We keep getting asked by small video studios, product photographers and school media rooms for a way to run a camera smoothly round a subject. I want a motorised dolly on a circular track for our catalogue, about 300 a year, mid-priced. The person or object stands inside the ring, so I need a clear circle at least 1.3 m across, and everything that moves has to stay within a 2.4 m square of floor. It should carry the light video tripod that we already stock (three legs, 20 mm ball feet) with a 2 kg camera on it. Top speed is 17 degrees a second, and it should also crawl round in five minutes. The operator works it by radio and can set where a sweep starts and ends. Keep it at 12 V, with two hours on a charge.

It lives indoors, but on real floors: a bit out of level, with dips and steps of up to 1 mm along the track, and it mustn't lose drive on them. People will tread on the rails, so allow for 80 kg. It travels in ordinary cars, so no piece of track longer than 0.9 m, and the whole set under 25 kg. One person with hand tools should have it running in half an hour.

We're a small tube and plate workshop. We can pay for two small moulds at most, and we have no welding bay. Buy in whatever is standard.

## Design

**Fitting a ring round a person**

An arm on a central pivot would be the simplest orbit, but the subject stands where the pivot would be. So the dolly has to be guided from the floor, by two rails. The floor limits me to a radius of 1.2 m and the subject to 0.65 m, and the dolly overhangs its rails on both sides. I put the rails at 1,000 and 820 mm radius. A 300 mm gauge would stand steadier, but with the outer rail where it is, the inner wheels would reach in to about 636 mm and spoil the clear circle. I keep to 180 mm, but the dolly is then easy to push over, and that stays open until keepers under the rail hold it down.

Six track sections would each measure 1,025 mm across their feet. Eight come to about 0.8 m with the plug that joins them, so eight it is.

Each rail is 25 x 1.2 mm stainless tube, rolled to radius. Treading on it is the worst load, far above the dolly's. With feet at the ends and middle of a section, the outer rail spans 376 mm, and 800 N gives 800 x 376 / 4 = 75 N m. On a section modulus of 510 mm³ that is 147 MPa, below the 205 MPa or so at which 304 yields. With feet at the ends only, the span doubles and so does the stress, and the tube bends for good. Between two feet the outer rail bows 18 mm sideways, so each foot is 50 mm long across the rail. A heel on the rail then still presses inside the base.

There are 48 feet in a set, 14,400 a year, and that earns the first mould. They are glass-filled nylon. A folded steel tie drops over two of them at each joint and sets the gauge. A bar sawn from 20 mm nylon plate is screwed under its middle, as a heel would bend the tie alone. The rails plug together on 22.4 mm aluminium joiners in a 22.6 mm bore, and two level M5 bolts draw each joint shut.

**Three points, one of them driven**

A rigid set of wheels would scrub, because the rail under each end of the dolly runs 16° off its cross-beam. So the dolly rides on swivelling trucks, each with four 70 mm skate wheels at 45° astride the tube. They stand 72 mm apart, nearly touching, and still run up to 2.5° off the rail's direction; I count that as drag.

With the camera on, the dolly weighs about 11 kg. I allow 5% for rolling drag (5.5 N), 7 N to reach 0.3 m/s in half a second, and 2 N for a floor that slopes 1 in 50: 14.5 N in all. Driving one skate wheel won't do it. A truck carries about 35 N, so each wheel presses with 12 N and grips with 7 N at a friction of 0.6. A separate sprung drive wheel over three loaded trucks would work, but it adds a spring and a fourth support that fights the other three on a bad floor.

Instead the drive tyre is itself the third support. Two trucks stand on the inner rail, 460 mm apart, and the tyre stands on top of the outer rail. I estimate 33 N on it bare and 40 N with the camera, so it grips with 20 to 24 N. Three points always touch. A third truck on the outer rail carries nothing but itself: it slides on its kingpin, 3 mm up and 1.4 mm down, and catches the dolly if someone pushes it over on that side. Its bush has a short land and a flared bore, so the truck also rocks and takes up about 3 mm of gauge error each way.

The tyre is 85 mm across, rubber moulded on an aluminium hub; this is the second mould. Its axle points at the ring's centre. The bought 12 V planetary gearmotor gives 1.5 N m at 110 rpm. Top speed needs 67 rpm, and 14.5 N at a 42.5 mm radius needs 0.62 N m. The board limits the current to 1.8 A, which still gives about 30 N at the tread, so a blocked dolly slips its tyre before the motor stalls. Two 6000 bearings, 82 mm between centres, carry the tyre's load, and an Oldham coupling keeps it off the gearbox.

The drive hangs between two lugs under the chassis. It swings about two hinge screws and is locked by two setting screws in wide holes, which move the tyre a little over 3 mm up or down for levelling and wear. The tyre's 40 N acts 100 mm from the hinge, so the setting screws, 37 mm from it, must hold 108 N. Two M5 at 4 N m clamp with some 4 kN each and hold about 1,200 N by friction.

**A bolted frame with the tripod's feet in it**

With no welding, I sandwich a 50 x 20 mm steel cross-beam and an aluminium stem between two aluminium plates. Sleeves inside the tubes let the M4 screws pull tight without crushing the walls. The two rear tripod feet are clamped on the beam. The front foot stands in a window in the stem, against a block that also holds the outer truck's plate. The tripod's axis is 82 mm outside the line of the inner trucks, which puts part of the camera's weight on the tyre.

The plates are laser-cut, the posts and spacers turned, and the drive's hanging plates sawn from flat bar. At 300 a year none of them would repay a mould or die.

**Power, leads and end points**

The pack has six lithium cells, two side by side and three such pairs in series, for 11.1 V and 5 Ah. It sits in a tray under the deck. Everything electrical on the dolly sits on the chassis or the drive, so no lead crosses a truck's swivel or reaches the floor, and the orbit needs no slip ring. An encoder on the motor steadies the crawl. Two 18 mm photoelectric sensors, set to a reach of 100 mm, look into the ring; any object over 200 mm tall that the user stands 75 mm inside the inner rail's feet marks an end point.

**Putting it together**

Sections leave the shop with their feet, tie and joiners on. The user plugs and bolts them into two half rings, closes the ring and bolts its last two joints, 16 bolts in all. Then the dolly is lowered on and the tripod's feet are clamped. In the shop the drive is built along its shaft and hung from the lower plate before the beam, stem and deck go on. It is then set on the track with a 3 mm feeler under the outer post. For service, the dolly is lifted off the track, the motor and charge leads are freed, the hinge and setting screws come out from the sides, and the drive drops away.

**Against the brief**

- Clear circle: met. It is 1.47 m at the deck's rear edge, and still 1.33 m with the tripod's handle swung inward, against 1.3 m.
- Floor: met. The tripod's handle, pointing outward, sweeps 2.14 m of the 2.4 m.
- Payload of 2 kg: carried, but not held safely against a push, so missed: nothing hooks under the rail. A push straight inward at the camera plate lifts the tyre at 40 x 212 / 1,235 = 7 N, or about 6 N with the column fully up. Without a camera, and in the worst direction, it is nearer 5 N. This is the design's main weakness, and the instructions must say so. All three trucks must get removable keepers under the rail. Their shape has still to be worked out: it must pass the wheels, which stand 2 mm apart, and the rail's feet, let the outer truck slide, and come off by hand before the dolly is lifted. The push they then stand is to be tested, and set-up takes longer.
- Top speed: met. The motor's 110 rpm are at 12 V and 2 A; on a nearly empty pack, at 9 V, its 1.7 ohm leave 110 x (9 - 3.4) / (12 - 3.4) = 72 rpm at that load, against 67 at less than half of it. The five-minute lap is to be tested.
- 12 V and two hours: met by calculation. The pack gives 11.1 V nominal, and 55 Wh against 24 Wh at 12 W.
- Radio and end points: the hardware is provided; the controller's firmware is not part of this design, so neither works until that is written and tried on the dolly, which must happen before release. The sensors look past the centre only 199 and 246 mm to either side, so at their full reach of 800 mm a subject 0.5 m wide would trip them. That is why the shop sets them to 100 mm: anything within the 1.3 m circle is at least 137 mm from them, and a marker in its place, 18 mm inside the sweep of the deck's rear edge, is 64 or 79 mm away. Dark markers and bright clothes are to be tested. There is no brake, only gear friction and the shorted motor.
- Steps of 1 mm: met by calculation, if the drive is set correctly. Where the track under the dolly lies within 1 mm overall, the outer truck slides 1.32 mm at most. A 1 mm dip next to a 1 mm step can ask 2 x 1.32 = 2.64 mm. With 2 mm up, the truck's stop would then take load off the tyre and cost some grip; it has 3 mm, which leaves 0.36 mm for setting and tyre wear. It has 1.4 mm down, and beyond that it hangs from its kingpin, up to 1.24 mm clear of the rail, while the tyre keeps its load. To be tested.
- Treading on a rail: the tube holds by calculation. A heel midway between feet also twists the rail on their saddles, by 400 N x 18 mm = 7 N m each; that is to be tested. A cross tie alone is no step: 800 N in the middle of its 130 mm span gives 26 N m, or about 380 MPa, and would bend it. People stepping in may still tread there and stumble, so the nylon bar fills 120 mm of that span and takes the heel's load to the floor. Where the floor dips by 1 mm under the bar, the tie bends for good before the bar touches, as it reaches those 380 MPa at a sag of only 0.24 mm. The bar must therefore get feet that can be set to the floor, and then be tested. The bar is as high as the feet, so where the floor rises under it, the joint may stand on the bar and rock as the dolly passes; that is to be tested too.
- Track pieces: met, 0.8 m against 0.9 m.
- Mass: met, at an estimated 20 to 21 kg against 25 kg, to be weighed.
- Half an hour's set-up: to be tested.
- Two moulds and no welding: met as worded, with one mould for the feet and one for the tyre, but the trucks' V-shaped carriers are sawn from a profile that needs its own extrusion die. The brief has no money for a third tool, so the buyer has still to be asked; failing that, the carrier must be redrawn for milling from bar.
- Price: not costed, so a middling price isn't shown; parts, shop hours and tools have to be added up first.

The keepers and the nylon bars' feet are not in the model that follows yet, and they hold up its release.

design.py (build123d, millimetres) builds the pieces and their assembly, and ends with product, the parts list, where each made piece names the folder of its shop programs. Part 1 of 3:

FILE: design.py
"""Motorised tripod dolly on a circular track."""
import math

from build123d import *


# Places on the dolly are (across, out, z): across the stem, out from the ring's centre, above the floor.

# Threads and screws, by nominal diameter
PITCH = {3: 0.5, 4: 0.7, 5: 0.8, 6: 1, 8: 1.25}
TAP_DRILL = {3: 2.5, 4: 3.3, 5: 4.2, 6: 5, 8: 6.8}
CLEAR = {3: 3.4, 4: 4.5, 5: 5.5, 6: 6.6, 8: 9}
CLINCH_HOLE = {3: 4.2, 5: 6.4}
RUN_OUT = 3  # pitches of plain hole under a blind thread
DRILL_POINT = 0.3  # length of a drill's point, in diameters
SINK_D = 9.2  # countersink for ISO 10642 M4
FLANGE_D, FLANGE_T = 11.8, 1  # of the M5 screws and nuts that bear on plastic
LEAD_IN = 0.5

# Track
SECTIONS = 8
SECTION_ANGLE = 360 / SECTIONS
OUTER_R, INNER_R = 1000, 820
RAIL_D, RAIL_Z = 25, 42.5
RAIL_WALL = 1.2
RAIL_GAP = 0.2
JOINER_D, JOINER_TIP, JOINER_ROOT, JOINER_SPIGOT, JOINER_LAND = 22.4, 20.8, 21, 25, 4
JOINER_THREAD, JOINER_SLOT, JOINER_SLOT_DEPTH = 13, 12, 12
JOINER_Z = RAIL_Z - RAIL_D / 2 + RAIL_WALL + JOINER_D / 2  # its screw draws it onto the floor of the bore
RIVET_HOLE, RIVET_HEAD, RIVET_ROOM = 7, 0.6, 8.4  # M5 rivet nut
BLOCK_L, BLOCK_W, BLOCK_H, BLOCK_EDGE = 50, 27, 24, 2
BLOCK_WALL, BLOCK_RIB, BLOCK_RIB_X, DRAFT = 2.5, 1.6, 15, 1
SADDLE_D, SADDLE_TOP = 14, 32
SADDLE_SEAT = BLOCK_H - BLOCK_WALL  # the screw's flange bears under the solid saddle
TIE_T, TIE_FLANGE, TIE_EAR, TIE_HOLE = 1.5, 13, 19, SADDLE_D + 0.6
TIE_BOLT_X, TIE_BOLT_Z = 19, 14  # head and nut bear over a rib and the end wall
PROP_L, PROP_W, PROP_PITCH, PROP_THREAD = 120, 20, 80, 10
GAUGE = OUTER_R - INNER_R
END_BLOCK_Y = (BLOCK_W + TIE_T) / 2

# Trucks; heights are above the rail's centre
WHEEL_D, WHEEL_W, WHEEL_CORE, WHEEL_TILT, WHEELBASE = 70, 24, 42, 45, 72
WHEEL_REACH = (RAIL_D + WHEEL_D) / 2
B608, B6000 = (8, 22, 7, 12.5), (10, 26, 8, 15.1)  # bore, outside, width, inner ring
SPACER_D, SPACER_BORE, AXLE_SPACER_L = 12, 8.2, 2
BEARING_SPACER_L = WHEEL_W - 2 * B608[2]
CARRIER_L, CARRIER_WALL, CARRIER_LIP, AXLE_HOLE = 98, 6, 13, 8.1
CARRIER_FACE = WHEEL_W / 2 + AXLE_SPACER_L
CARRIER_SEAT, CARRIER_FLOOR = 40.5, 7.6  # leaves 0.4 of end play on the kingpin
KING_BUSH, GUIDE_BUSH = (10, 16, 10, 22, 3), (10.2, 16, 15, 22, 3)  # bore, outside, length, flange, its thickness
GUIDE_LAND, GUIDE_MOUTH, GUIDE_PRESS = 2, 12, 0.08  # the guide bush's bore flares from a short land to its flange
KINGPIN_L = 20
THRUST_D, THRUST_H, THRUST_CIRCLE, THRUST_BALL, THRUST_POCKET, THRUST_SUNK = 24, 9, 17, 4.76, 25, 4  # bearing 51100
POST_D = 30
POST_THREAD, SPIGOT_D, SPIGOT_HOLE = 18, 13.7, 14
POST_Z = RAIL_Z + CARRIER_SEAT + THRUST_H - THRUST_SUNK
# The dolly stands on its two inner trucks and the drive tyre. The outer truck slides on its kingpin and rests on the rail
# by its own weight, so it follows an uneven track without unloading the tyre, and catches the dolly if that is pushed over.
# It also rocks on the kingpin, rolling about the rail, and so takes up 3 of gauge error each way with all four wheels down.
TRUCK_RISE, GUIDE_POCKET, GUIDE_SUNK, GUIDE_NOSE = 3, 18, 5, 3.5  # the post's nose clears the carrier's wings
OUTER_POST_Z = RAIL_Z + CARRIER_SEAT + TRUCK_RISE
TRUCK_DROP = round(KINGPIN_L - GUIDE_SUNK - TRUCK_RISE - CARRIER_FLOOR - GUIDE_BUSH[4], 1)
INNER_TRUCK_X, OUTER_TRUCK_X = 230, -98
BEAM_OUT = math.sqrt(INNER_R**2 - (WHEELBASE / 2) ** 2 - INNER_TRUCK_X**2)
OUTER_TRUCK_OUT = math.sqrt(OUTER_R**2 - (WHEELBASE / 2) ** 2 - OUTER_TRUCK_X**2)

# Chassis
DOLLY_ANGLE = -7.5
FRAME_Z, TUBE_W, TUBE_H, TUBE_WALL = 152, 50, 20, 2
FRAME_TOP = FRAME_Z + TUBE_H
BEAM_L, BEAM_CORNER = 488, 3
STEM_START, STEM_END = BEAM_OUT + TUBE_W / 2 + 0.5, 1065
WINDOW_START, WINDOW_END, WINDOW_W, WINDOW_R = 955, 1058, 44, 3.5
DECK_T, DECK_LEFT, DECK_RIGHT, DECK_BACK, DECK_FRONT, PLATE_R = 4, -95, 124, 761, 947, 2
TAB_LEFT, TAB_BACK = -18, 738
DECK_TOP = FRAME_TOP + DECK_T
DECK_SCREWS = [(x, out) for x in (-87, 116) for out in (824, 892)]
DECK_SPACER_D = 10
BEAM_SCREWS = [(x, BEAM_OUT + y) for x in (-78, 78) for y in (-14, 14)]
STEM_SCREWS = [(14, 836), (-14, 826), (-14, 876)]
LOWER_T, LOWER_FRONT, NOTCH_LEFT, NOTCH_RIGHT, NOTCH_BACK = 6, 900, 6, 92, 884
LOWER_Z = FRAME_Z - LOWER_T
OUTER_LEFT, OUTER_RIGHT, OUTER_BACK, OUTER_FRONT = -130, 10, 921, 1055
GAUGE_SLOT = 3  # each way
STOP_BOLTS = [(-6, 990), (-6, 1012)]

# Foot clamps and sensor brackets
FOOT_X, FOOT_D = 141, 20
BRACKET_T = 2
CLAMP_X, CLAMP_BASE, CLAMP_WALL, CLAMP_DEPTH, CLAMP_H, CLAMP_PITCH = 149, 48, 64, 34, 21, 42
CLAMP_BOLT_X, CLAMP_BOLT_Y = 17, 24
CRUSH_D, CRUSH_L, CRUSH_HOLE = 8, TUBE_H - TUBE_WALL, 8.5  # sleeves inside beam and stem
BRACKET_STEP = 5  # height at which an upright grows wider than its base
BAR_T, BAR_H, REAR_BAR_L, FRONT_BAR_L, FRONT_PITCH = 10, 12, 52, 42, 30
BAR_GROOVE, BAR_REACH = 3, 7.5  # depth of the vee; from the bar's face to the centre of the foot, which it squeezes by 2
STOP_W, STOP_H, STOP_L = 45, 15, 40
STOP_THREAD, SIDE_SCREW_Y, SIDE_THREAD = 13, 26, 10
SENSOR_OUT, SENSOR_Z, SENSOR_HOLE = 770, 191, 18.5
SENSOR_DEPTH, SENSOR_H, CLOCK_SCREW_X = 30, 33, 209
SENSOR_X = {-1: -199, 1: 246}
SENSOR_WALL = {-1: (-242, -185), 1: (204, 260)}
SENSOR_BASE = {-1: (-242, -185), 1: (204, 243)}

# Drive; its axle points at the ring's centre, and "out" is measured along it
DRIVE_X = 54
DRIVE_ANGLE = math.degrees(math.asin(DRIVE_X / OUTER_R))
TYRE_D, TYRE_W, HUB_D, HUB_OUT = 85, 38, 75, 982
HUB_EDGE, HUB_LIP, HUB_LIP_D, HUB_BOSS_D, HUB_BOSS_L, HUB_HOLE, HUB_CIRCLE = 1, 2, 78, 26, 14, 16, 50
HUB_SCREW = TYRE_W + HUB_LIP + HUB_BOSS_L / 2
AXLE_Z = RAIL_Z + (RAIL_D + TYRE_D) / 2
DRIVE_W, DRIVE_Z, DRIVE_T, DRIVE_BACK, DRIVE_FRONT = 75, 142, 4, 892, 1060
CHEEK_T, CHEEK_H, CHEEK_PITCH, CHEEK_THREAD = 10, 66, 22, 10
AXLE_DROP = DRIVE_Z - AXLE_Z
FRONT_CHEEK, REAR_CHEEK, MOTOR_CHEEK = DRIVE_FRONT - CHEEK_T / 2, 975, 937
BEARING_SEAT, BEARING_SHOULDER = 25.98, 22.5  # 26 N7
MOTOR_FACE = MOTOR_CHEEK - CHEEK_T / 2
MOTOR_D, GEARBOX_L, MOTOR_L, ENCODER_L = 36, 39.5, 57, 14
MOTOR_BOSS, MOTOR_PILOT, MOTOR_CIRCLE, MOTOR_SHAFT = 22, 22.1, 28, 8
SHAFT_D, SHAFT_FIT, SHAFT_END, SHAFT_FLAT, FLAT_L = 12, 0.03, 1063, 1, 8
SEAT_IN, SEAT_OUT = REAR_CHEEK - CHEEK_T / 2 + B6000[2], DRIVE_FRONT - B6000[2]
JOURNAL_D, STUB_D = 10.01, B6000[0] - SHAFT_FIT  # 10 k6 in the bearings, a slip fit in the coupler
CIRCLIP_GROOVE, CIRCLIP_SLOT = 9.6, 1.1  # DIN 471, 10 x 1
CIRCLIP_GROOVES = (DRIVE_FRONT, SEAT_IN - B6000[2] - CIRCLIP_SLOT)
COUPLER_D, COUPLER_L, COUPLER_HUB, COUPLER_TENON, COUPLER_OUT = 20, 23, 7, (5, 3.5), 945  # Oldham coupling
SHAFT_START = COUPLER_OUT + COUPLER_L - COUPLER_HUB + 0.5
HINGE_OUT, HINGE_Z, HINGE_BAR_T, HINGE_BAR_H, HINGE_THREAD, HINGE_HOLE = 900, 124, 15, 25, 14, 5.3
LUG_T, LUG_NOSE, LUG_DROP, LUG_GAP = 8, 48, 12, 0.5
LUG_TAIL, LUG_HEEL, LUG_SCREWS, LUG_THREAD = 48, 18, (26, 40), 11
LUG_X = (DRIVE_W + LUG_T) / 2
SETTING_ARM, SETTING_HOLE, SETTING_WASHER = MOTOR_CHEEK - HINGE_OUT, 7.5, (15, 5.3, 2)  # the wide hole sets the tyre's height by 3 each way

# Electrics
BOX_X, BOX_OUT, BOX_W, BOX_L, BOX_H, BOX_T, BOX_LIP = 55, 862.5, 88, 145, 27, 1.5, 9
COVER_T, COVER_H, COVER_SKIRT, COVER_L, COVER_BACK = 1, 29.5, 22, 133, 4
VENT_D, VENT_PITCH, VENT_GRID = 2, 9, (8, 13)
COVER_SCREW_Y, COVER_SCREW_Z = 45, 19
BOARD_W, BOARD_L, BOARD_T, BOARD_HOLE, STANDOFF_H = 82, 138, 1.6, 3.2, 6
BOARD_SCREWS = [(x, y) for x in (-26, 36) for y in (-52, 44)]
BOARD_Z = DECK_TOP + BOX_T + STANDOFF_H
XH_PITCH, XH_DEPTH, XH_H, XH_GRIP = 2.5, 7, 6.1, 3  # JST XH side-entry header
VH_PITCH, VH_W, VH_H, VH_BODY, VH_PIN, VH_PIN_L, VH_PLUG = 3.96, 7.9, 8.5, 3.2, 1.14, 7.7, 13.2  # JST VH side-entry header, two pins
VH_MOUTH, VH_HOLE = 14.9, 1.7
# Place and pins. The battery has the only VH plug; switch and charge leads share one plug; the three alike have one pinout
SOCKETS = {"left sensor": (-34.5, 3), "switch": (-22.2, 4), "battery": (-11, 2), "motor": (5.5, 8), "receiver": (23, 3), "right sensor": (34.5, 3)}
WAYS = {2: "Two-way", 3: "Three-way", 4: "Four-way", 8: "Eight-way"}
TAB_OUT, SWITCH_X, SWITCH_HOLE = 750, -3, 12.2
GROMMET_X, GROMMET_HOLE, LEAD_SLOT = (44, 68), 12, 5
RECEIVER, RECEIVER_AT = (20, 30, 14), (112, 756)
AERIAL_AT, AERIAL_ANGLE, AERIAL_L = (107, 889), -37, 100
BATTERY, BATTERY_AT = (56, 70, 38), (-46, 845)
TRAY_W, TRAY_L, TRAY_H, TRAY_TAB, TRAY_FLANGE = 60.4, 74.4, 43, 18, 16
TRAY_SCREWS = [(x, y) for x in (-18, 18) for y in (-47, 47)]
PAD = (50, 64, 5)  # squeezed to 3.5
LEAD_CLIPS, CLIP_AXIS = [(-56, 780, DECK_TOP), (110, 764, DECK_TOP + RECEIVER[2])], 3.2  # relief for the sensor leads
CHARGE_ANGLE, CHARGE_TAIL, CHARGE_BODY, CHARGE_L = 40, 20, 44, 54
CLIP_REACH, CLIP_T, CHARGE_CLIP = 10, 2.4, (20, 1012)  # this clip keeps the charge socket off tyre and rail

# Tripod; heights are above the legs' hinges
TRIPOD_OUT, TRIPOD_Z, LEG_HINGE_R = 868, 1098, 28
FOOT_R = FOOT_X / math.cos(math.radians(30))
REAR_FOOT_Z, FRONT_FOOT_Z = FRAME_TOP + BRACKET_T + FOOT_D / 2, FRAME_Z + TUBE_WALL + FOOT_D / 2
SPLAY = math.atan2(FOOT_R - LEG_HINGE_R, TRIPOD_Z - REAR_FOOT_Z)
REAR_FOOT_OUT = TRIPOD_OUT - FOOT_R / 2
FRONT_FOOT_OUT = TRIPOD_OUT + LEG_HINGE_R + (TRIPOD_Z - FRONT_FOOT_Z) * math.tan(SPLAY)
CLAMP_OUT, STOP_OUT = REAR_FOOT_OUT - FOOT_D / 2 - BRACKET_T, FRONT_FOOT_OUT - FOOT_D / 2
STOP_X = (STOP_W - TUBE_W) / 2 + TUBE_WALL
LEG_ANGLES = (30, 150, 270)
LEG_TUBES = [(20, 14, 258), (16.5, 232, 298), (13, 492, 320), (9.5, 635, 285)]  # diameter, start, length
LOCK_STARTS, LOCK_L = (244, 502, 784), 35
SHOULDER_D, SHOULDER_L, SLEEVE_L = 26, 22, 102
LEG_PIN_D, LEG_PIN_L, LEG_PIN_HEAD, LEG_BOSS_D = 4, 50, 7, 11
HUB_TOP, HUB_BOTTOM, GUIDE_D, GUIDE_L = 24, -16, 24, 254
BRACE_TOP, BRACE_R, BRACE_ON_LEG = -148, 20, (-16, 238)
COLUMN_D, COLUMN_TOP, COLUMN_RISE = 16, 124, 120
MODULE, PINION_TEETH = 0.8, 12
CRANK_ANGLE, CRANK_Z, CRANK_THROW, CRANK_REACH = 210, 14, 33, 76
DAMPER = (9, 4.7, 6)  # rubber sleeve that grips the 5 mm crank
PINION_R = MODULE * PINION_TEETH / 2
CRANK_OFFSET = COLUMN_D / 2 - MODULE + PINION_R
PAN_ANGLE, TILT_Z, PLATFORM_Z = 22.5, 21, 50
PLATE_X, PLATE_L, PLATE_W, PLATE_T = 2, 46, 44, 5
SEAT_RIM, SEAT_RIM_H = 3, 4
HANDLE_X, HANDLE_DROOP, HANDLE_ROD, HANDLE_GRIP, HANDLE_BOSS = -29, 11, 105, 95, (11, 24)
GRIP_SECTIONS = [(0, 14), (25, 20), (60, 24), (HANDLE_GRIP, 22)]  # place and width

STANDING = (Align.CENTER, Align.CENTER, Align.MIN)
HANGING = (Align.CENTER, Align.CENTER, Align.MAX)
DOWN, OUTWARD, INWARD, RIGHT, LEFT = Rot(180, 0, 0), Rot(90, 0, 0), Rot(-90, 0, 0), Rot(0, 90, 0), Rot(0, -90, 0)


def plan(*places):
    """Places (across, out) in the coordinates of the chassis pieces, whose origin is the middle of the beam."""
    return [(x, BEAM_OUT - out) for x, out in places]


def from_drive(x, out):
    """A place on the drive as (across, out) on the dolly."""
    turned = Vector(x, -out).rotate(Axis.Z, DRIVE_ANGLE)
    return turned.X, -turned.Y


LUG_HOLES = [from_drive(side * LUG_X, HINGE_OUT - y) for side in (-1, 1) for y in LUG_SCREWS]
TRAY_HOLES = [(BATTERY_AT[0] + x, BATTERY_AT[1] + y) for x, y in TRAY_SCREWS]
STANDOFF_HOLES = [(BOX_X + x, BOX_OUT - y) for x, y in BOARD_SCREWS]
CLAMP_HOLES = [(side * CLAMP_X + x, CLAMP_OUT + CLAMP_BOLT_Y) for side in (-1, 1) for x in (-CLAMP_BOLT_X, CLAMP_BOLT_X)]
BRACKET_HOLES = CLAMP_HOLES + [(side * CLOCK_SCREW_X, BEAM_OUT) for side in (-1, 1)]
DRIVE_SCREWS = [(k * CHEEK_PITCH, out) for out in (FRONT_CHEEK, REAR_CHEEK, MOTOR_CHEEK) for k in (-1, 0, 1)]
DRIVE_SCREWS += [(k * CHEEK_PITCH, HINGE_OUT) for k in (-1, 1)]


def outline(plane, *points, radius=0):
    with BuildSketch(plane) as sketch:
        Polygon(*points, align=None)
        if radius:
            fillet(sketch.vertices(), radius)
    return sketch.sketch


def half_section(*points):
    """The (radius, z) outline of a round piece."""
    return outline(Plane.XZ, *points)


def folded(plane, thickness, *points):
    """The section of a sheet along its middle line, with bends of one thickness inside."""
    with BuildSketch(plane) as sketch:
        with BuildLine():
            FilletPolyline(*points, radius=1.5 * thickness)
        trace(line_width=thickness)
    return sketch.sketch


def blind_thread(d, depth):
    """The room of a tapped blind hole under z = 0."""
    core, floor = TAP_DRILL[d], depth + RUN_OUT * PITCH[d]
    with BuildPart() as hole:
        revolve(half_section((0, 0), (d / 2, 0), (d / 2, -depth), (core / 2, -depth), (core / 2, -floor), (0, -floor - DRILL_POINT * core)))
    return hole.part


def sleeve(outside, bore, length, edge=0):
    with BuildPart() as ring:
        Cylinder(outside / 2, length, align=STANDING)
        if edge:
            chamfer(ring.edges().filter_by(GeomType.CIRCLE), edge)
        Hole(bore / 2)
    return ring.part


# ---------------------------------------------------------------- track

def rail_trim(radius):
    """Degrees by which a rail stops short of each joint."""
    return math.degrees(RAIL_GAP / 2 / radius)


def foot_places(radius):
    """The feet at the start, middle and end of a rail, on its centre line; the end ones stand square to their joints."""
    spots = (0, END_BLOCK_Y), (SECTION_ANGLE / 2, 0), (SECTION_ANGLE, -END_BLOCK_Y)
    return [Rot(0, 0, turn) * Pos(math.sqrt(radius**2 - y**2), y) for turn, y in spots]


def rail_holes(radius):
    """Place and diameter of the holes in a rail's underside: two for rivet nuts, and one over which the joiner is tapped."""
    return [(place.position, d) for place, d in zip(foot_places(radius), (RIVET_HOLE, RIVET_HOLE, CLEAR[5]))]


def rail(radius):
    with BuildPart() as arc:
        with BuildSketch(Plane.XZ.rotated((0, 0, rail_trim(radius)))):
            with Locations((radius, 0)):
                Circle(RAIL_D / 2)
                Circle(RAIL_D / 2 - RAIL_WALL, mode=Mode.SUBTRACT)
        revolve(axis=Axis.Z, revolution_arc=SECTION_ANGLE - 2 * rail_trim(radius))
        for place, d in rail_holes(radius):
            with Locations(place):
                Cylinder(d / 2, RAIL_D, align=HANGING, mode=Mode.SUBTRACT)
    return arc.part


def make_outer_rail():
    return rail(OUTER_R)


def make_inner_rail():
    return rail(INNER_R)


def make_joiner():
    """Its root is bonded and screwed into one rail. The next rail pushes onto the spigot, which tapers to clear the curve
    and is slotted underneath to pass that rail's rivet nut; the land lines the two up."""
    root, tip = JOINER_D / 2, JOINER_TIP / 2
    with BuildPart() as joiner:
        revolve(half_section((0, -JOINER_ROOT), (root - LEAD_IN, -JOINER_ROOT), (root, 1 - JOINER_ROOT), (root, JOINER_LAND),
                             (tip, JOINER_SPIGOT - 1), (tip - LEAD_IN, JOINER_SPIGOT), (0, JOINER_SPIGOT)))
        with BuildSketch(Plane.XZ.offset(-root)):
            SlotCenterPoint((0, JOINER_SPIGOT), (0, END_BLOCK_Y), JOINER_SLOT)
        extrude(amount=JOINER_SLOT_DEPTH, mode=Mode.SUBTRACT)
        with Locations(Pos(0, root, -END_BLOCK_Y) * INWARD):
            add(blind_thread(5, JOINER_THREAD), mode=Mode.SUBTRACT)
    return joiner.part


def block_hollow():
    """The room inside a foot block: three cells between ribs."""
    with BuildPart() as room:
        with BuildSketch() as cells:
            Rectangle(BLOCK_L - 2 * BLOCK_WALL, BLOCK_W - 2 * BLOCK_WALL)
            with GridLocations(2 * BLOCK_RIB_X, 0, 2, 1):
                Rectangle(BLOCK_RIB, BLOCK_W, mode=Mode.SUBTRACT)
            fillet(cells.vertices(), 1.2)
        extrude(amount=BLOCK_H - BLOCK_WALL, taper=DRAFT)
        fillet(room.edges().group_by(Axis.Z)[-1], 0.7)
    return room.part


def make_foot_block():
    """Its long sides are square, as they are bolted to the next block; slides form them."""
    lean = BLOCK_H * math.tan(math.radians(DRAFT))
    with BuildPart() as block:
        side = outline(Plane.XZ, (-BLOCK_L / 2, 0), (BLOCK_L / 2, 0), (BLOCK_L / 2 - lean, BLOCK_H), (lean - BLOCK_L / 2, BLOCK_H))
        extrude(side, amount=BLOCK_W / 2, both=True)
        fillet(block.edges().group_by(Axis.Z)[-1], BLOCK_EDGE)
        with BuildSketch(Plane.XY.offset(BLOCK_H)):
            Circle(SADDLE_D / 2)
        extrude(amount=SADDLE_TOP - BLOCK_H, taper=DRAFT)
        with Locations(Pos(0, 0, RAIL_Z) * OUTWARD):
            Hole(RAIL_D / 2)  # saddle
        with BuildSketch(Plane.XY.offset(RAIL_Z - RAIL_D / 2 - RIVET_HEAD)):
            Circle(RIVET_ROOM / 2)
        extrude(amount=BLOCK_H, taper=-DRAFT, mode=Mode.SUBTRACT)  # room for the rivet nut's head
        add(block_hollow(), mode=Mode.SUBTRACT)
        Hole(CLEAR[5] / 2)
        with Locations(Pos(TIE_BOLT_X, 0, TIE_BOLT_Z) * OUTWARD):
            Hole(CLEAR[5] / 2)
    return block.part


def make_cross_tie():
    """An angle whose top drops over two saddles and so sets the gauge; its flange is bolted between the blocks."""
    top = BLOCK_H + TIE_T
    with BuildPart() as tie:
        section = folded(Plane.YZ, TIE_T, (-BLOCK_W - TIE_T / 2, top - TIE_T / 2), (0, top - TIE_T / 2), (0, top - TIE_EAR))
        extrude(section, amount=(GAUGE + BLOCK_L) / 2 - LEAD_IN, both=True)
        with Locations((0, 0, top - TIE_FLANGE)):
            Box(GAUGE - BLOCK_L, 2 * TIE_T, TIE_EAR, align=HANGING, mode=Mode.SUBTRACT)
        for side in (-1, 1):
            with Locations((side * GAUGE / 2, -END_BLOCK_Y)):
                Hole(TIE_HOLE / 2)
            with Locations((side * PROP_PITCH / 2, -END_BLOCK_Y)):
                Hole(CLEAR[4] / 2)
            with Locations(Pos(side * (GAUGE / 2 - TIE_BOLT_X), 0, TIE_BOLT_Z) * OUTWARD):
                Hole(CLEAR[5] / 2)
    return tie.part


def make_tie_prop():
    """Fills the room under the tie between its feet, so that a heel on the tie presses on the floor."""
    with BuildPart() as prop:
        Box(PROP_L, PROP_W, BLOCK_H, align=STANDING)
        with Locations((0, 0, BLOCK_H)), GridLocations(PROP_PITCH, 0, 2, 1):
            add(blind_thread(4, PROP_THREAD), mode=Mode.SUBTRACT)
    return prop.part


# ---------------------------------------------------------------- trucks

AXLES = [Rot(0, 0, side) * Pos(x, 0, 0) * Rot(WHEEL_TILT, 0, 0) * Pos(0, WHEEL_REACH, 0) for side in (0, 180) for x in (-WHEELBASE / 2, WHEELBASE / 2)]


def carrier_section():
    tilt = math.radians(WHEEL_TILT)
    faces, heights = (CARRIER_FACE, CARRIER_FACE + CARRIER_WALL), (CARRIER_SEAT - CARRIER_FLOOR, CARRIER_SEAT)
    roots = [((z - face / math.cos(tilt)) / math.tan(tilt), z) for face, z in zip(faces, heights)]
    tips = [tuple(Vector(WHEEL_REACH + CARRIER_LIP, face).rotate(Axis.Z, WHEEL_TILT))[:2] for face in faces]
    half = [roots[0], *tips, roots[1]]
    return outline(Plane.YZ, *half, *[(-y, z) for y, z in reversed(half)], radius=0.5)


def make_wheel_carrier():
    with BuildPart() as carrier:
        extrude(carrier_section(), amount=CARRIER_L / 2, both=True)
        with Locations(*AXLES):
            Hole(AXLE_HOLE / 2)
        with Locations(Pos(0, 0, CARRIER_SEAT - CARRIER_FLOOR) * DOWN):
            CounterSinkHole(KING_BUSH[1] / 2, KING_BUSH[1] / 2 + LEAD_IN, counter_sink_angle=90)
    return carrier.part


def make_guide_bush():
    """Only the land at its far end bears on the kingpin, so that the outer truck can rock as well as turn and slide."""
    bore, outside, length, flange, thick = GUIDE_BUSH
    seat, end = (outside + GUIDE_PRESS) / 2, thick - length
    with BuildPart() as bush:
        revolve(half_section((GUIDE_MOUTH / 2, thick), (flange / 2, thick), (flange / 2, 0), (seat, 0), (seat, end + 2 * LEAD_IN),
                             (seat - LEAD_IN, end), (bore / 2, end), (bore / 2, end + GUIDE_LAND)))
    return bush.part


def make_bearing_spacer():
    return sleeve(SPACER_D, SPACER_BORE, BEARING_SPACER_L)


def make_axle_spacer():
    return sleeve(SPACER_D, SPACER_BORE, AXLE_SPACER_L)


def post(length, spigot, pocket, sunk, nose):
    with BuildPart() as pillar:
        Cylinder(POST_D / 2, length, align=STANDING)
        chamfer(pillar.edges().sort_by(Axis.Z)[-1], LEAD_IN)
        chamfer(pillar.edges().sort_by(Axis.Z)[0], nose)
        if spigot:
            Cylinder(SPIGOT_D / 2, length + spigot, align=STANDING)
            chamfer(pillar.edges().sort_by(Axis.Z)[-1], LEAD_IN)
        Cylinder(pocket / 2, sunk, align=STANDING, mode=Mode.SUBTRACT)
        chamfer(pillar.edges().group_by(Axis.Z)[0].sort_by(SortBy.RADIUS)[0], LEAD_IN)
        with Locations(Pos(0, 0, length + spigot), Pos(0, 0, sunk) * DOWN):
            add(blind_thread(8, POST_THREAD), mode=Mode.SUBTRACT)
    return pillar.part


INNER_POST = FRAME_Z - POST_Z, TUBE_H - TUBE_WALL, THRUST_POCKET, THRUST_SUNK, LEAD_IN
OUTER_POST = FRAME_Z - DECK_T - OUTER_POST_Z, 0, GUIDE_POCKET, GUIDE_SUNK, GUIDE_NOSE


def make_inner_post():
    """Its spigot reaches through the beam, so that the screw can't crush the tube."""
    return post(*INNER_POST)


def make_outer_post():
    return post(*OUTER_POST)


# ---------------------------------------------------------------- chassis

def make_beam():
    with BuildPart() as beam:
        with BuildSketch(Plane.YZ):
            RectangleRounded(TUBE_W, TUBE_H, BEAM_CORNER)
            RectangleRounded(TUBE_W - 2 * TUBE_WALL, TUBE_H - 2 * TUBE_WALL, BEAM_CORNER - TUBE_WALL, mode=Mode.SUBTRACT)
        extrude(amount=BEAM_L / 2, both=True)
        with Locations(*plan(*BEAM_SCREWS, *BRACKET_HOLES)):
            Hole(CLEAR[4] / 2)
        with Locations(*plan(*BEAM_SCREWS)):
            Cylinder(CRUSH_HOLE / 2, TUBE_H, align=STANDING, mode=Mode.SUBTRACT)
        with Locations(*plan(*BRACKET_HOLES)):
            Cylinder(CRUSH_HOLE / 2, TUBE_H, align=HANGING, mode=Mode.SUBTRACT)
        with GridLocations(2 * INNER_TRUCK_X, 0, 2, 1):
            Hole(CLEAR[8] / 2)
            Cylinder(SPIGOT_HOLE / 2, TUBE_H, align=HANGING, mode=Mode.SUBTRACT)
    return beam.part


def make_beam_sleeve():
    """Stands inside the beam or the stem, so that a screw clamps through solid metal."""
    return sleeve(CRUSH_D, CLEAR[4], CRUSH_L)


def make_stem():
    with BuildPart() as stem:
        with BuildSketch(Plane.XZ.offset(STEM_START - BEAM_OUT)):
            Rectangle(TUBE_W, TUBE_H)
            Rectangle(TUBE_W - 2 * TUBE_WALL, TUBE_H - 2 * TUBE_WALL, mode=Mode.SUBTRACT)
        extrude(amount=STEM_END - STEM_START)
        with BuildSketch(), Locations(*plan((0, (WINDOW_START + WINDOW_END) / 2))):
            RectangleRounded(WINDOW_W, WINDOW_END - WINDOW_START, WINDOW_R)
        extrude(amount=TUBE_H, mode=Mode.SUBTRACT)  # the tripod's front foot stands in this window
        with Locations(*plan(*STEM_SCREWS)):
            Hole(CLEAR[4] / 2)
            Cylinder(CRUSH_HOLE / 2, TUBE_H, align=STANDING, mode=Mode.SUBTRACT)
        with Locations(*plan(*STOP_BOLTS)):
            Hole(CLEAR[5] / 2)
        with Locations(Pos(-TUBE_W / 2, BEAM_OUT - STOP_OUT + SIDE_SCREW_Y, TUBE_WALL + (STOP_H - TUBE_H) / 2) * LEFT):
            Hole(CLEAR[5] / 2, TUBE_WALL)
    return stem.part


def make_deck():
    corners = plan((DECK_LEFT, DECK_FRONT), (DECK_RIGHT, DECK_FRONT), (DECK_RIGHT, TAB_BACK), (TAB_LEFT, TAB_BACK), (TAB_LEFT, DECK_BACK), (DECK_LEFT, DECK_BACK))
    with BuildPart() as deck:
        extrude(outline(Plane.XY, *corners, radius=PLATE_R), amount=DECK_T)
        with Locations(*plan(*DECK_SCREWS)):
            Hole(CLEAR[5] / 2)
        with Locations((0, 0, DECK_T)), Locations(*plan(*BEAM_SCREWS, *STEM_SCREWS)):
            CounterSinkHole(CLEAR[4] / 2, SINK_D / 2, counter_sink_angle=90)
        with Locations(*plan(*STANDOFF_HOLES)):
            Hole(3 / 2)
        with Locations(*plan((SWITCH_X, TAB_OUT))):
            Hole(SWITCH_HOLE / 2)
        with Locations(*plan(*[(x, TAB_OUT) for x in GROMMET_X])):
            Hole(GROMMET_HOLE / 2)
            Box(LEAD_SLOT, TAB_OUT - TAB_BACK, DECK_T, align=(Align.CENTER, Align.MIN, Align.MIN), mode=Mode.SUBTRACT)  # leads go in sideways, with their plugs on
    return deck.part


def make_lower_plate():
    corners = plan((DECK_LEFT, LOWER_FRONT), (NOTCH_LEFT, LOWER_FRONT), (NOTCH_LEFT, NOTCH_BACK), (NOTCH_RIGHT, NOTCH_BACK),
                   (NOTCH_RIGHT, LOWER_FRONT), (DECK_RIGHT, LOWER_FRONT), (DECK_RIGHT, DECK_BACK), (DECK_LEFT, DECK_BACK))
    with BuildPart() as plate:
        extrude(outline(Plane.XY, *corners, radius=PLATE_R), amount=LOWER_T)
        with Locations(*plan(*DECK_SCREWS)):
            Hole(5 / 2)
        with Locations(*plan(*BEAM_SCREWS, *STEM_SCREWS, *TRAY_HOLES, AERIAL_AT)):
            Hole(4 / 2)
        with Locations((0, 0, LOWER_T)), Locations(*plan(*LUG_HOLES)):
            CounterSinkHole(CLEAR[4] / 2, SINK_D / 2, counter_sink_angle=90)
    return plate.part


def make_outer_plate():
    corners = plan((OUTER_LEFT, OUTER_FRONT), (OUTER_RIGHT, OUTER_FRONT), (OUTER_RIGHT, OUTER_BACK), (OUTER_LEFT, OUTER_BACK))
    with BuildPart() as plate:
        extrude(outline(Plane.XY, *corners, radius=PLATE_R), amount=DECK_T)
        with BuildSketch(), Locations(*plan((OUTER_TRUCK_X, OUTER_TRUCK_OUT))):
            SlotCenterToCenter(2 * GAUGE_SLOT, CLEAR[8], rotation=90)
        extrude(amount=DECK_T, mode=Mode.SUBTRACT)
        with Locations(*plan(*STOP_BOLTS)):
            Hole(CLEAR[5] / 2)
    return plate.part


def make_deck_spacer():
    return sleeve(DECK_SPACER_D, CLEAR[5], TUBE_H)


def angle(base, wall, depth, height):
    """A bracket with the back of its upright on y = 0; base and wall are their spans along x."""
    mid = BRACKET_T / 2
    with BuildPart() as bracket:
        extrude(folded(Plane.YZ.offset(base[0]), BRACKET_T, (-depth, mid), (-mid, mid), (-mid, height)), amount=base[1] - base[0], dir=(1, 0, 0))
        with Locations((wall[0], -BRACKET_T, BRACKET_STEP)):
            Box(wall[1] - wall[0], BRACKET_T, height - BRACKET_STEP, align=Align.MIN)
        fillet(bracket.edges().filter_by(Axis.Y).group_by(Axis.Z)[-1] + bracket.edges().filter_by(Axis.Z).group_by(Axis.Y)[0], 1)
    return bracket.part


def make_clamp_bracket():
    with BuildPart() as bracket:
        add(angle((-CLAMP_BASE / 2, CLAMP_BASE / 2), (-CLAMP_WALL / 2, CLAMP_WALL / 2), CLAMP_DEPTH, CLAMP_H))
        with Locations((0, -CLAMP_BOLT_Y)), GridLocations(2 * CLAMP_BOLT_X, 0, 2, 1):
            Hole(CLEAR[4] / 2)
        with Locations(Pos(0, 0, REAR_FOOT_Z - FRAME_TOP) * OUTWARD), GridLocations(CLAMP_PITCH, 0, 2, 1):
            Hole(CLINCH_HOLE[5] / 2)
    return bracket.part


def sensor_bracket(side):
    """Built about the post's screw, which holds it; a bolt clocks it."""
    post_x = side * INNER_TRUCK_X
    with BuildPart() as bracket:
        add(angle([x - post_x for x in SENSOR_BASE[side]], [x - post_x for x in SENSOR_WALL[side]], SENSOR_DEPTH, SENSOR_H))
        for x, d in ((0, 8), (side * CLOCK_SCREW_X - post_x, 4)):
            with Locations((x, SENSOR_OUT - BEAM_OUT)):
                Hole(CLEAR[d] / 2)
        with Locations(Pos(SENSOR_X[side] - post_x, 0, SENSOR_Z - FRAME_TOP) * OUTWARD):
            Hole(SENSOR_HOLE / 2)  # M18 x 1 sensor barrel
    return bracket.part


def make_left_sensor_bracket():
    return sensor_bracket(-1)


def make_right_sensor_bracket():
    return sensor_bracket(1)


def clamp_bar(length, pitch):
    """The moving jaw of a foot clamp; the vee in its face keeps the ball foot down."""
    with BuildPart() as bar:
        Box(length, BAR_H, BAR_T, align=HANGING)
        extrude(outline(Plane.YZ, (-BAR_GROOVE, 0), (0, -BAR_GROOVE), (BAR_GROOVE, 0)), amount=length, both=True, mode=Mode.SUBTRACT)
        with GridLocations(pitch, 0, 2, 1):
            Hole(CLEAR[5] / 2)
    return bar.part


def make_rear_clamp_bar():
    return clamp_bar(REAR_BAR_L, CLAMP_PITCH)


def make_front_clamp_bar():
    return clamp_bar(FRONT_BAR_L, FRONT_PITCH)


def make_foot_stop():
    """The fixed jaw of the front clamp, inside the stem; its bolts also carry the outer plate."""
    with BuildPart() as stop:
        Box(STOP_W, STOP_L, STOP_H, align=(Align.CENTER, Align.MIN, Align.MIN))
        with Locations(*[(x - STOP_X, STOP_OUT - out) for x, out in STOP_BOLTS]):
            Hole(CLEAR[5] / 2)
        with Locations(Pos(-STOP_X, 0, FOOT_D / 2) * OUTWARD), GridLocations(FRONT_PITCH, 0, 2, 1):
            add(blind_thread(5, STOP_THREAD), mode=Mode.SUBTRACT)
        with Locations(Pos(-STOP_W / 2, SIDE_SCREW_Y, STOP_H / 2) * LEFT):
            add(blind_thread(5, SIDE_THREAD), mode=Mode.SUBTRACT)
    return stop.part


# ---------------------------------------------------------------- drive

DRIVE_SIDES = [Pos(-DRIVE_W / 2, 0, 0) * LEFT, Pos(DRIVE_W / 2, 0, 0) * RIGHT]


def make_drive_plate():
    with BuildPart() as plate:
        with BuildSketch(), Locations((0, HINGE_OUT - (DRIVE_BACK + DRIVE_FRONT) / 2)):
            RectangleRounded(DRIVE_W - 2 * LUG_GAP, DRIVE_FRONT - DRIVE_BACK, 1)
        extrude(amount=DRIVE_T)
        with Locations(*[(x, HINGE_OUT - out) for x, out in DRIVE_SCREWS]):
            Hole(CLEAR[4] / 2)
        with Locations((CHARGE_CLIP[0], HINGE_OUT - CHARGE_CLIP[1])):
            Hole(5 / 2)
    return plate.part


def cheek():
    """A plate that hangs under the drive plate, about the axle."""
    with BuildPart() as plate:
        with Locations((0, AXLE_DROP - CHEEK_H / 2)):
            Box(DRIVE_W, CHEEK_H, CHEEK_T)
        with Locations(Pos(0, AXLE_DROP, 0) * INWARD), GridLocations(CHEEK_PITCH, 0, 3, 1):
            add(blind_thread(4, CHEEK_THREAD), mode=Mode.SUBTRACT)
    return plate.part


def make_bearing_plate():
    with BuildPart() as plate:
        add(cheek())
        with Locations((0, 0, CHEEK_T / 2)):
            CounterBoreHole(BEARING_SHOULDER / 2, BEARING_SEAT / 2, B6000[2])  # seat for bearing 6000
        chamfer(plate.edges().filter_by(GeomType.CIRCLE).sort_by(Axis.Z)[-1], LEAD_IN)
    return plate.part


def make_motor_plate():
    with BuildPart() as plate:
        add(cheek())
        with Locations((0, 0, CHEEK_T / 2)):
            CounterSinkHole(MOTOR_PILOT / 2, MOTOR_PILOT / 2 + LEAD_IN, counter_sink_angle=90)  # face of a 36 mm planetary gearbox
        with PolarLocations(MOTOR_CIRCLE / 2, 4, 45):
            Hole(CLEAR[3] / 2)
        with Locations((0, HINGE_Z - AXLE_Z)), Locations(*DRIVE_SIDES):
            add(blind_thread(5, HINGE_THREAD), mode=Mode.SUBTRACT)  # for the setting screws
    return plate.part


SHAFT_STEPS = [(STUB_D, SHAFT_START, CIRCLIP_GROOVES[1]), (JOURNAL_D, CIRCLIP_GROOVES[1], SEAT_IN),
               (SHAFT_D - SHAFT_FIT, SEAT_IN, SEAT_OUT), (JOURNAL_D, SEAT_OUT, SHAFT_END)]
SHAFT_FLATS = [(1.5, B6000[0]), (HUB_OUT + HUB_SCREW - SHAFT_START, SHAFT_D)]  # the coupler's flat runs out at the end


def make_drive_shaft():
    """Each inner ring sits between a shoulder and a circlip, so the coupler takes no thrust."""
    with BuildPart() as shaft:
        for d, start, end in SHAFT_STEPS:
            with Locations((0, 0, start - SHAFT_START)):
                Cylinder(d / 2, end - start, align=STANDING)
        rims = shaft.edges().filter_by(GeomType.CIRCLE).sort_by(Axis.Z)
        chamfer([rims[0], rims[-1]], LEAD_IN)
        with Locations(*[(0, 0, out - SHAFT_START) for out in CIRCLIP_GROOVES]):
            add(sleeve(SHAFT_D, CIRCLIP_GROOVE, CIRCLIP_SLOT), mode=Mode.SUBTRACT)
        for z, d in SHAFT_FLATS:
            with Locations((d - SHAFT_FLAT, 0, z)):
                Box(d, d, FLAT_L, mode=Mode.SUBTRACT)
    return shaft.part


def make_drive_hub():
    rim, face = HUB_D / 2, TYRE_W + HUB_LIP
    with BuildPart() as hub:
        revolve(half_section((0, 0), (rim - HUB_EDGE, 0), (rim, HUB_EDGE), (rim, TYRE_W), (HUB_LIP_D / 2, TYRE_W), (HUB_LIP_D / 2, face),
                             (HUB_BOSS_D / 2, face), (HUB_BOSS_D / 2, face + HUB_BOSS_L), (0, face + HUB_BOSS_L)))
        chamfer(hub.edges().sort_by(Axis.Z)[-1], LEAD_IN)
        with Locations(DOWN, Pos(0, 0, face + HUB_BOSS_L)):
            CounterSinkHole(SHAFT_D / 2, SHAFT_D / 2 + LEAD_IN, counter_sink_angle=90)
        with PolarLocations(HUB_CIRCLE / 2, 6):
            Hole(HUB_HOLE / 2)
        with Locations(Pos(0, 0, HUB_SCREW) * RIGHT):
            Cylinder(6 / 2, HUB_BOSS_D, align=STANDING, mode=Mode.SUBTRACT)
    return hub.part


def make_drive_tyre():
    """Moulded on its hub, so that it runs true under the dolly's weight."""
    rim, tread = HUB_D / 2, TYRE_D / 2
    with BuildPart() as tyre:
        revolve(half_section((rim - HUB_EDGE, 0), (tread, 0), (tread, TYRE_W), (rim, TYRE_W), (rim, HUB_EDGE)))
    return tyre.part


def make_hinge_bar():
    with BuildPart() as bar:
        Box(DRIVE_W, HINGE_BAR_T, HINGE_BAR_H, align=HANGING)
        with GridLocations(2 * CHEEK_PITCH, 0, 2, 1):
            add(blind_thread(4, CHEEK_THREAD), mode=Mode.SUBTRACT)
        with Locations((0, 0, HINGE_Z - DRIVE_Z)), Locations(*DRIVE_SIDES):
            add(blind_thread(5, HINGE_THREAD), mode=Mode.SUBTRACT)
    return bar.part


def lug_side(stock=0):
    """A lug's outline about the hinge, with stock on its seat."""
    top = LOWER_Z - HINGE_Z
    with BuildSketch() as side:
        Polygon((-LUG_NOSE, -LUG_DROP), (LUG_DROP, -LUG_DROP), (LUG_TAIL, top - LUG_HEEL), (LUG_TAIL, top + stock), (-LUG_NOSE, top + stock), align=None)
        fillet(side.vertices().group_by(Axis.Y)[0], LUG_T)
    return side.sketch


def make_hinge_lug():
    """The drive swings between two lugs to level the dolly and take up tyre wear; hinge and setting screws then clamp it."""
    with BuildPart() as lug:
        extrude(lug_side(), amount=LUG_T / 2, both=True)
        Hole(HINGE_HOLE / 2)
        with Locations((-SETTING_ARM, 0)):
            Hole(SETTING_HOLE / 2)
        with Locations(*[Pos(x, LOWER_Z - HINGE_Z, 0) * INWARD for x in LUG_SCREWS]):
            add(blind_thread(4, LUG_THREAD), mode=Mode.SUBTRACT)
    return lug.part


# ---------------------------------------------------------------- electrics

def pan(width, length, side, end, flange=0):
    """A folded tray with open corners: side walls along y, end walls along x, which may carry outward flanges."""
    mid, relief = BOX_T / 2, 2.5 * BOX_T
    x, y = width / 2 - mid, length / 2 - mid
    half = [(y, mid), (y, end - mid), (length / 2 + flange, end - mid)] if flange else [(y, mid), (y, end)]
    with BuildPart() as tray:
        extrude(folded(Plane.XZ, BOX_T, (-x, side), (-x, mid), (x, mid), (x, side)), amount=length / 2 - relief, both=True)
        extrude(folded(Plane.YZ, BOX_T, *[(-a, z) for a, z in reversed(half)], *half), amount=width / 2 - relief, both=True)
    return tray.part


COVER_SCREWS = [Pos(side * BOX_W / 2, y, COVER_SCREW_Z) * way for side, way in ((-1, LEFT), (1, RIGHT)) for y in (-COVER_SCREW_Y, COVER_SCREW_Y)]


def make_box_base():
    with BuildPart() as base:
        add(pan(BOX_W, BOX_L, BOX_H, BOX_LIP))
        with Locations(*BOARD_SCREWS):
            Hole(CLEAR[3] / 2)
        with Locations(*COVER_SCREWS):
            Hole(CLINCH_HOLE[3] / 2, BOX_T)
    return base.part


def make_box_cover():
    x, top = (BOX_W + COVER_T) / 2, COVER_H - COVER_T / 2
    with BuildPart() as cover:
        section = folded(Plane.XZ.offset(COVER_BACK - BOX_L / 2), COVER_T, (-x, COVER_H - COVER_SKIRT), (-x, top), (x, top), (x, COVER_H - COVER_SKIRT))
        extrude(section, amount=COVER_L, dir=(0, -1, 0))
        fillet(cover.edges().filter_by(Axis.X).group_by(Axis.Z)[0], PLATE_R)
        with Locations((0, (BOX_L - COVER_L) / 2 - COVER_BACK, COVER_H)), GridLocations(VENT_PITCH, VENT_PITCH, *VENT_GRID):
            Hole(VENT_D / 2, COVER_T)
        with Locations(*COVER_SCREWS):
            Hole(CLEAR[3] / 2, COVER_T)
    return cover.part


def make_controller_board():
    with BuildPart() as board:
        Box(BOARD_W, BOARD_L, BOARD_T, align=STANDING)
        with Locations(*BOARD_SCREWS):
            Hole(BOARD_HOLE / 2)
        with Locations((SOCKETS["battery"][0], BOARD_L / 2 - VH_MOUTH)), GridLocations(VH_PITCH, 0, 2, 1):
            Hole(VH_HOLE / 2)
    return board.part


def make_battery_tray():
    with BuildPart() as tray:
        add(pan(TRAY_W, TRAY_L, TRAY_TAB, TRAY_H, TRAY_FLANGE))
        with Locations(*TRAY_SCREWS):
            Hole(CLEAR[4] / 2)
    return tray.part


def make_battery_pad():
    with BuildPart() as pad:
        with BuildSketch():
            RectangleRounded(*PAD[:2], PLATE_R)
        extrude(amount=PAD[2])
    return pad.part


# ---------------------------------------------------------------- standard parts

def hexagon(across_flats, z=0):
    with BuildSketch(Plane.XY.offset(z)) as sketch:
        RegularPolygon(across_flats / 2, 6, major_radius=False)
    return sketch.sketch


def shank(d, length):
    with BuildPart() as rod:
        Cylinder(d / 2, length, align=HANGING)
        chamfer(rod.edges().sort_by(Axis.Z)[0], min(0.12 * d, 0.6))
    return rod.part


def make_cap_screw(d, length):  # ISO 4762
    head, key = {3: (5.5, 2.5), 5: (8.5, 4)}[d]
    with BuildPart() as screw:
        Cylinder(head / 2, d, align=STANDING)
        chamfer(screw.edges().sort_by(Axis.Z)[-1], d / 10)
        add(shank(d, length))
        extrude(hexagon(key, d), amount=-0.55 * d, mode=Mode.SUBTRACT)
    return screw.part


def make_button_screw(d, length):  # ISO 7380
    (head, key), high = {3: (5.7, 2), 4: (7.6, 2.5), 5: (9.5, 3), 8: (14, 5)}[d], 0.55 * d
    with BuildPart() as screw:
        with BuildSketch(Plane.XZ):
            with BuildLine():
                Polyline((0.6 * key, high), (0, high), (0, 0), (head / 2, 0), (head / 2, 0.15 * high))
                RadiusArc((0.6 * key, high), (head / 2, 0.15 * high), 0.6 * head)
            make_face()
        revolve()
        add(shank(d, length))
        extrude(hexagon(key, high), amount=-0.6 * high, mode=Mode.SUBTRACT)
    return screw.part


def make_flanged_screw(length):  # ISO 7380-2 M5
    with BuildPart() as screw:
        add(make_button_screw(5, length))
        Cylinder(FLANGE_D / 2, FLANGE_T, align=STANDING)
    return screw.part


def make_countersunk_screw(length):  # ISO 10642 M4
    with BuildPart() as screw:
        Cone(2, 4.48, 2.48, align=HANGING)
        add(shank(4, length))
        extrude(hexagon(2.5), amount=-1.8, mode=Mode.SUBTRACT)
    return screw.part


def make_set_screw(d, length):  # ISO 4026
    with BuildPart() as screw:
        add(shank(d, length))
        extrude(hexagon(d / 2), amount=-0.4 * length, mode=Mode.SUBTRACT)
    return screw.part


def make_shoulder_screw(length):  # ISO 7379, 10 with M8
    d, thread, reach, neck, neck_l, head, high, key = 10, 8, 13, 6.3, 2.8, 16, 7, 5
    with BuildPart() as screw:
        with Locations((0, 0, length)):
            Cylinder(head / 2, high, align=STANDING)
        chamfer(screw.edges().sort_by(Axis.Z)[-1], LEAD_IN)
        Cylinder((d - SHAFT_FIT) / 2, length, align=STANDING)
        Cylinder(neck / 2, neck_l, align=HANGING)
        with Locations((0, 0, -neck_l)):
            add(shank(thread, reach - neck_l))
        extrude(hexagon(key, length + high), amount=-0.6 * high, mode=Mode.SUBTRACT)
    return screw.part


def make_nut(d, across_flats, high):
    corner = 0.58 * across_flats
    with BuildPart() as nut:
        extrude(hexagon(across_flats), amount=high)
        add(sleeve(2 * corner, d, high, min(0.06 * across_flats, high / 4)), mode=Mode.INTERSECT)
    return nut.part


def make_lock_nut(d):  # ISO 7040
    across_flats, hex_h, high = {4: (7, 3.2, 5), 5: (8, 4.7, 6.2), 8: (13, 6.8, 9.2)}[d]
    with BuildPart() as nut:
        add(make_nut(d, across_flats, hex_h))
        with Locations((0, 0, hex_h)):
            Cone(0.47 * across_flats, 0.4 * across_flats, high - hex_h, align=STANDING)
        Hole(d / 2)
    return nut.part


def make_flanged_nut():  # DIN 6926 M5
    with BuildPart() as nut:
        add(sleeve(FLANGE_D, 5, FLANGE_T))
        with Locations((0, 0, FLANGE_T / 2)):
            add(make_lock_nut(5))
    return nut.part


def make_washer():  # ISO 7089 M8
    return sleeve(16, 8.4, 1.6)


def make_clinch_nut(d):
    body, high = {3: (6.3, 1.5), 5: (8.7, 2)}[d]
    with BuildPart() as nut:
        Cylinder(body / 2, high, align=STANDING)
        Cylinder(CLINCH_HOLE[d] / 2, 0.9, align=HANGING)
        Hole(d / 2)
    return nut.part


def make_rivet_nut():
    with BuildPart() as nut:
        revolve(half_section((2.8, RIVET_HEAD), (3.95, RIVET_HEAD), (3.95, 0), (3.45, 0), (3.45, -11.5), (3.05, -11.9), (2.5, -11.9), (2.5, -6.4), (2.8, -6.4)))
    return nut.part


def make_standoff():
    with BuildPart() as standoff:
        extrude(hexagon(5.5), amount=STANDOFF_H)
        add(shank(3, 6))
        with Locations((0, 0, STANDOFF_H)):
            Hole(3 / 2, 4.5)
    return standoff.part


def make_circlip():  # DIN 471
    inner = CIRCLIP_GROOVE / 2
    with BuildPart() as ring:
        with BuildSketch():
            with Locations((0, 0.4)):
                Circle(inner + 1.4)
            with Locations((0, -inner - 0.6)):
                RectangleRounded(8.4, 5, 1)
            Circle(inner, mode=Mode.SUBTRACT)
            Rectangle(2.4, 2 * inner, align=(Align.CENTER, Align.MAX), mode=Mode.SUBTRACT)
            with Locations((-2.7, -6.2), (2.7, -6.2)):
                Circle(0.75, mode=Mode.SUBTRACT)
        extrude(amount=1)
    return ring.part


def make_inner_ring(bore, outside, width, ring):
    return sleeve(ring, bore, width)


def make_outer_ring(bore, outside, width, ring):
    with BuildPart() as race:
        add(sleeve(outside, ring + 0.1, width, 0.3))
        with Locations((0, 0, 0), (0, 0, width)):
            Cylinder(outside / 2 - 1.6, 0.6, mode=Mode.SUBTRACT)  # the shields lie below the faces
    return race.part


def make_bush(bore, outside, length, flange, thick):
    with BuildPart() as bush:
        Cylinder(flange / 2, thick, align=STANDING)
        Cylinder((outside + 0.03) / 2, length - thick, align=HANGING)  # sold oversize, for an H7 seat
        Hole(bore / 2)
        rims = bush.edges().filter_by(GeomType.CIRCLE).group_by(Axis.Z)
        chamfer(rims[0] + rims[-1], 0.3)
    return bush.part

def make_thrust_washer(bore):  # 51100
    with BuildPart() as washer:
        add(sleeve(THRUST_D, bore, 3.2, 0.3))
        with Locations((0, 0, THRUST_H / 2 + 0.08)):
            Torus(THRUST_CIRCLE / 2, THRUST_BALL / 2 + 0.1, mode=Mode.SUBTRACT)
    return washer.part


def make_thrust_balls():
    with BuildPart() as balls:
        Cylinder(11.3, 1.6)  # cage
        Hole(5.7)
        with PolarLocations(THRUST_CIRCLE / 2, 10):
            Sphere(THRUST_BALL / 2)
    return balls.part


# ---------------------------------------------------------------- bought units

def make_wheel_tyre():
    with BuildPart() as tyre:
        Cylinder(WHEEL_D / 2, WHEEL_W)
        fillet(tyre.edges().filter_by(GeomType.CIRCLE), 8)
        Hole(WHEEL_CORE / 2)
    return tyre.part


def make_wheel_core():
    with BuildPart() as core:
        Cylinder(WHEEL_CORE / 2, WHEEL_W)
        with Locations(Pos(0, 0, WHEEL_W / 2), Pos(0, 0, -WHEEL_W / 2) * DOWN):
            CounterBoreHole(19 / 2, (B608[1] - 0.04) / 2, B608[2])
        with BuildSketch(), PolarLocations(0, 6):
            SlotArc(Edge.make_circle(15.5, start_angle=0, end_angle=34), 4.5)
        extrude(amount=WHEEL_W, both=True, mode=Mode.SUBTRACT)  # windows between the spokes
    return core.part


def make_beam_plug():
    with BuildPart() as plug:
        with BuildSketch():
            RectangleRounded(TUBE_H, TUBE_W, BEAM_CORNER)
        extrude(amount=2)
        fillet(plug.edges().group_by(Axis.Z)[-1], 1)
        for inset, mode in ((TUBE_WALL, Mode.ADD), (2 * TUBE_WALL, Mode.SUBTRACT)):
            with BuildSketch():
                RectangleRounded(TUBE_H - 2 * inset, TUBE_W - 2 * inset, BEAM_CORNER - TUBE_WALL)
            extrude(amount=-6, mode=mode)
    return plug.part


def make_gearbox():
    with BuildPart() as box:
        Cylinder(MOTOR_D / 2, GEARBOX_L, align=HANGING)
        chamfer(box.edges().filter_by(GeomType.CIRCLE), 0.4)
        Cylinder(MOTOR_BOSS / 2, 2.5, align=STANDING)
        with PolarLocations(MOTOR_CIRCLE / 2, 4, 45):
            Hole(3 / 2, 7)
        Hole(MOTOR_SHAFT / 2 + 0.1, 7)
    return box.part


def make_motor():
    with BuildPart() as motor:
        Cylinder(MOTOR_D / 2 - 0.1, MOTOR_L, align=HANGING)
        fillet(motor.edges().sort_by(Axis.Z)[0], 1)
        Cylinder(MOTOR_D / 2 - 2, MOTOR_L + ENCODER_L, align=HANGING)  # encoder under its cap
        with Locations((0, 0, -MOTOR_L - ENCODER_L)):
            Box(15, 5, 5, align=HANGING)  # six-way plug
    return motor.part


def make_motor_shaft():
    with BuildPart() as shaft:
        with Locations((0, 0, 20)):
            Cylinder(MOTOR_SHAFT / 2, 27, align=HANGING)
            chamfer(shaft.edges().sort_by(Axis.Z)[-1], 0.4)
            with Locations((MOTOR_SHAFT - SHAFT_FLAT, 0)):
                Box(MOTOR_SHAFT, MOTOR_SHAFT, 15, align=HANGING, mode=Mode.SUBTRACT)
    return shaft.part


def make_coupler_hub(bore, tenon_angle):
    with BuildPart() as hub:
        Cylinder(COUPLER_D / 2, COUPLER_HUB, align=STANDING)
        with BuildSketch(Plane.XY.offset(COUPLER_HUB)):
            Circle(COUPLER_D / 2)
            Rectangle(2 * COUPLER_D, COUPLER_TENON[0], rotation=tenon_angle, mode=Mode.INTERSECT)
        extrude(amount=COUPLER_TENON[1] - 0.2)
        with Locations(DOWN):
            CounterSinkHole(bore / 2, bore / 2 + 0.3, counter_sink_angle=90)
        with Locations(Pos(0, 0, COUPLER_HUB / 2) * RIGHT):
            Cylinder(4 / 2, COUPLER_D, align=STANDING, mode=Mode.SUBTRACT)
    return hub.part


def make_coupler_disc():
    """Its crossed slots slide on the hubs' tenons."""
    thick, (wide, deep) = COUPLER_L - 2 * COUPLER_HUB, COUPLER_TENON
    with BuildPart() as disc:
        Cylinder(COUPLER_D / 2, thick, align=STANDING)
        with Locations(Pos(0, 0, 0), Pos(0, 0, thick) * Rot(0, 0, 90)):
            Box(2 * COUPLER_D, wide, 2 * deep, mode=Mode.SUBTRACT)
    return disc.part


def make_sensor():
    with BuildPart() as barrel:
        revolve(half_section((0, -15), (7, -15), (7, -16), (8.5, -16), (9, -15.5), (9, 24), (0, 24)))
    return barrel.part


def make_sensor_cap():
    with BuildPart() as cap:
        revolve(half_section((0, 24), (8.5, 24), (8.5, 35), (7.5, 36), (0, 36)))
    return cap.part


def make_sensor_gland():
    with BuildPart() as gland:
        revolve(half_section((0, 36), (5, 36), (3.5, 44), (0, 44)))
    return gland.part


def make_case(size):
    """The battery pack, or the receiver."""
    with BuildPart() as case:
        Box(*size, align=STANDING)
        fillet(case.edges().filter_by(Axis.Y), size[2] / 5)
    return case.part


def make_socket(pins):
    with BuildPart() as socket:
        Box(pins * XH_PITCH + 2.4, XH_H, XH_DEPTH, align=HANGING)
        Box(pins * XH_PITCH + 0.8, XH_H - 2, XH_DEPTH - 2, align=HANGING, mode=Mode.SUBTRACT)
        with Locations((0, -XH_H / 2)):
            Box(2, XH_H, XH_DEPTH - 2, align=HANGING, mode=Mode.SUBTRACT)  # keyway
    return socket.part


def make_plug(pins):
    with BuildPart() as plug:
        Box(pins * XH_PITCH + 0.84, XH_H - 2, XH_DEPTH - 2, align=HANGING)
        Box(pins * XH_PITCH + 2.2, XH_H - 1, XH_GRIP, align=STANDING)
        with Locations((0, 1 - XH_H / 2)):
            Box(1.8, 1.6, XH_DEPTH - 2, align=HANGING)  # key
    return plug.part


def make_battery_socket():
    with BuildPart() as socket:
        with Locations((0, 0, -VH_PIN_L)):
            Box(VH_W, VH_H, VH_BODY, align=HANGING)
        with GridLocations(VH_PITCH, 0, 2, 1):
            Box(VH_PIN, VH_PIN, VH_PIN_L, align=HANGING)
        with Locations((0, 0.5 - VH_H / 2, -VH_PIN_L)):
            Box(VH_W - 2, 1, VH_PIN_L - 1.5, align=STANDING)  # tongue that keys the plug
    return socket.part


def make_battery_plug():
    with BuildPart() as plug:
        with Locations((0, -0.5, -VH_PIN_L)):
            Box(VH_W, VH_H + 1, VH_PLUG, align=STANDING)
        with GridLocations(VH_PITCH, 0, 2, 1):
            Box(VH_PIN - 0.04, VH_PIN - 0.04, VH_PIN_L, align=HANGING, mode=Mode.SUBTRACT)
        with Locations((0, 0.5 - VH_H / 2)):
            Box(VH_W, 1.2, VH_PIN_L, align=HANGING, mode=Mode.SUBTRACT)  # the latch lies over the tongue
    return plug.part
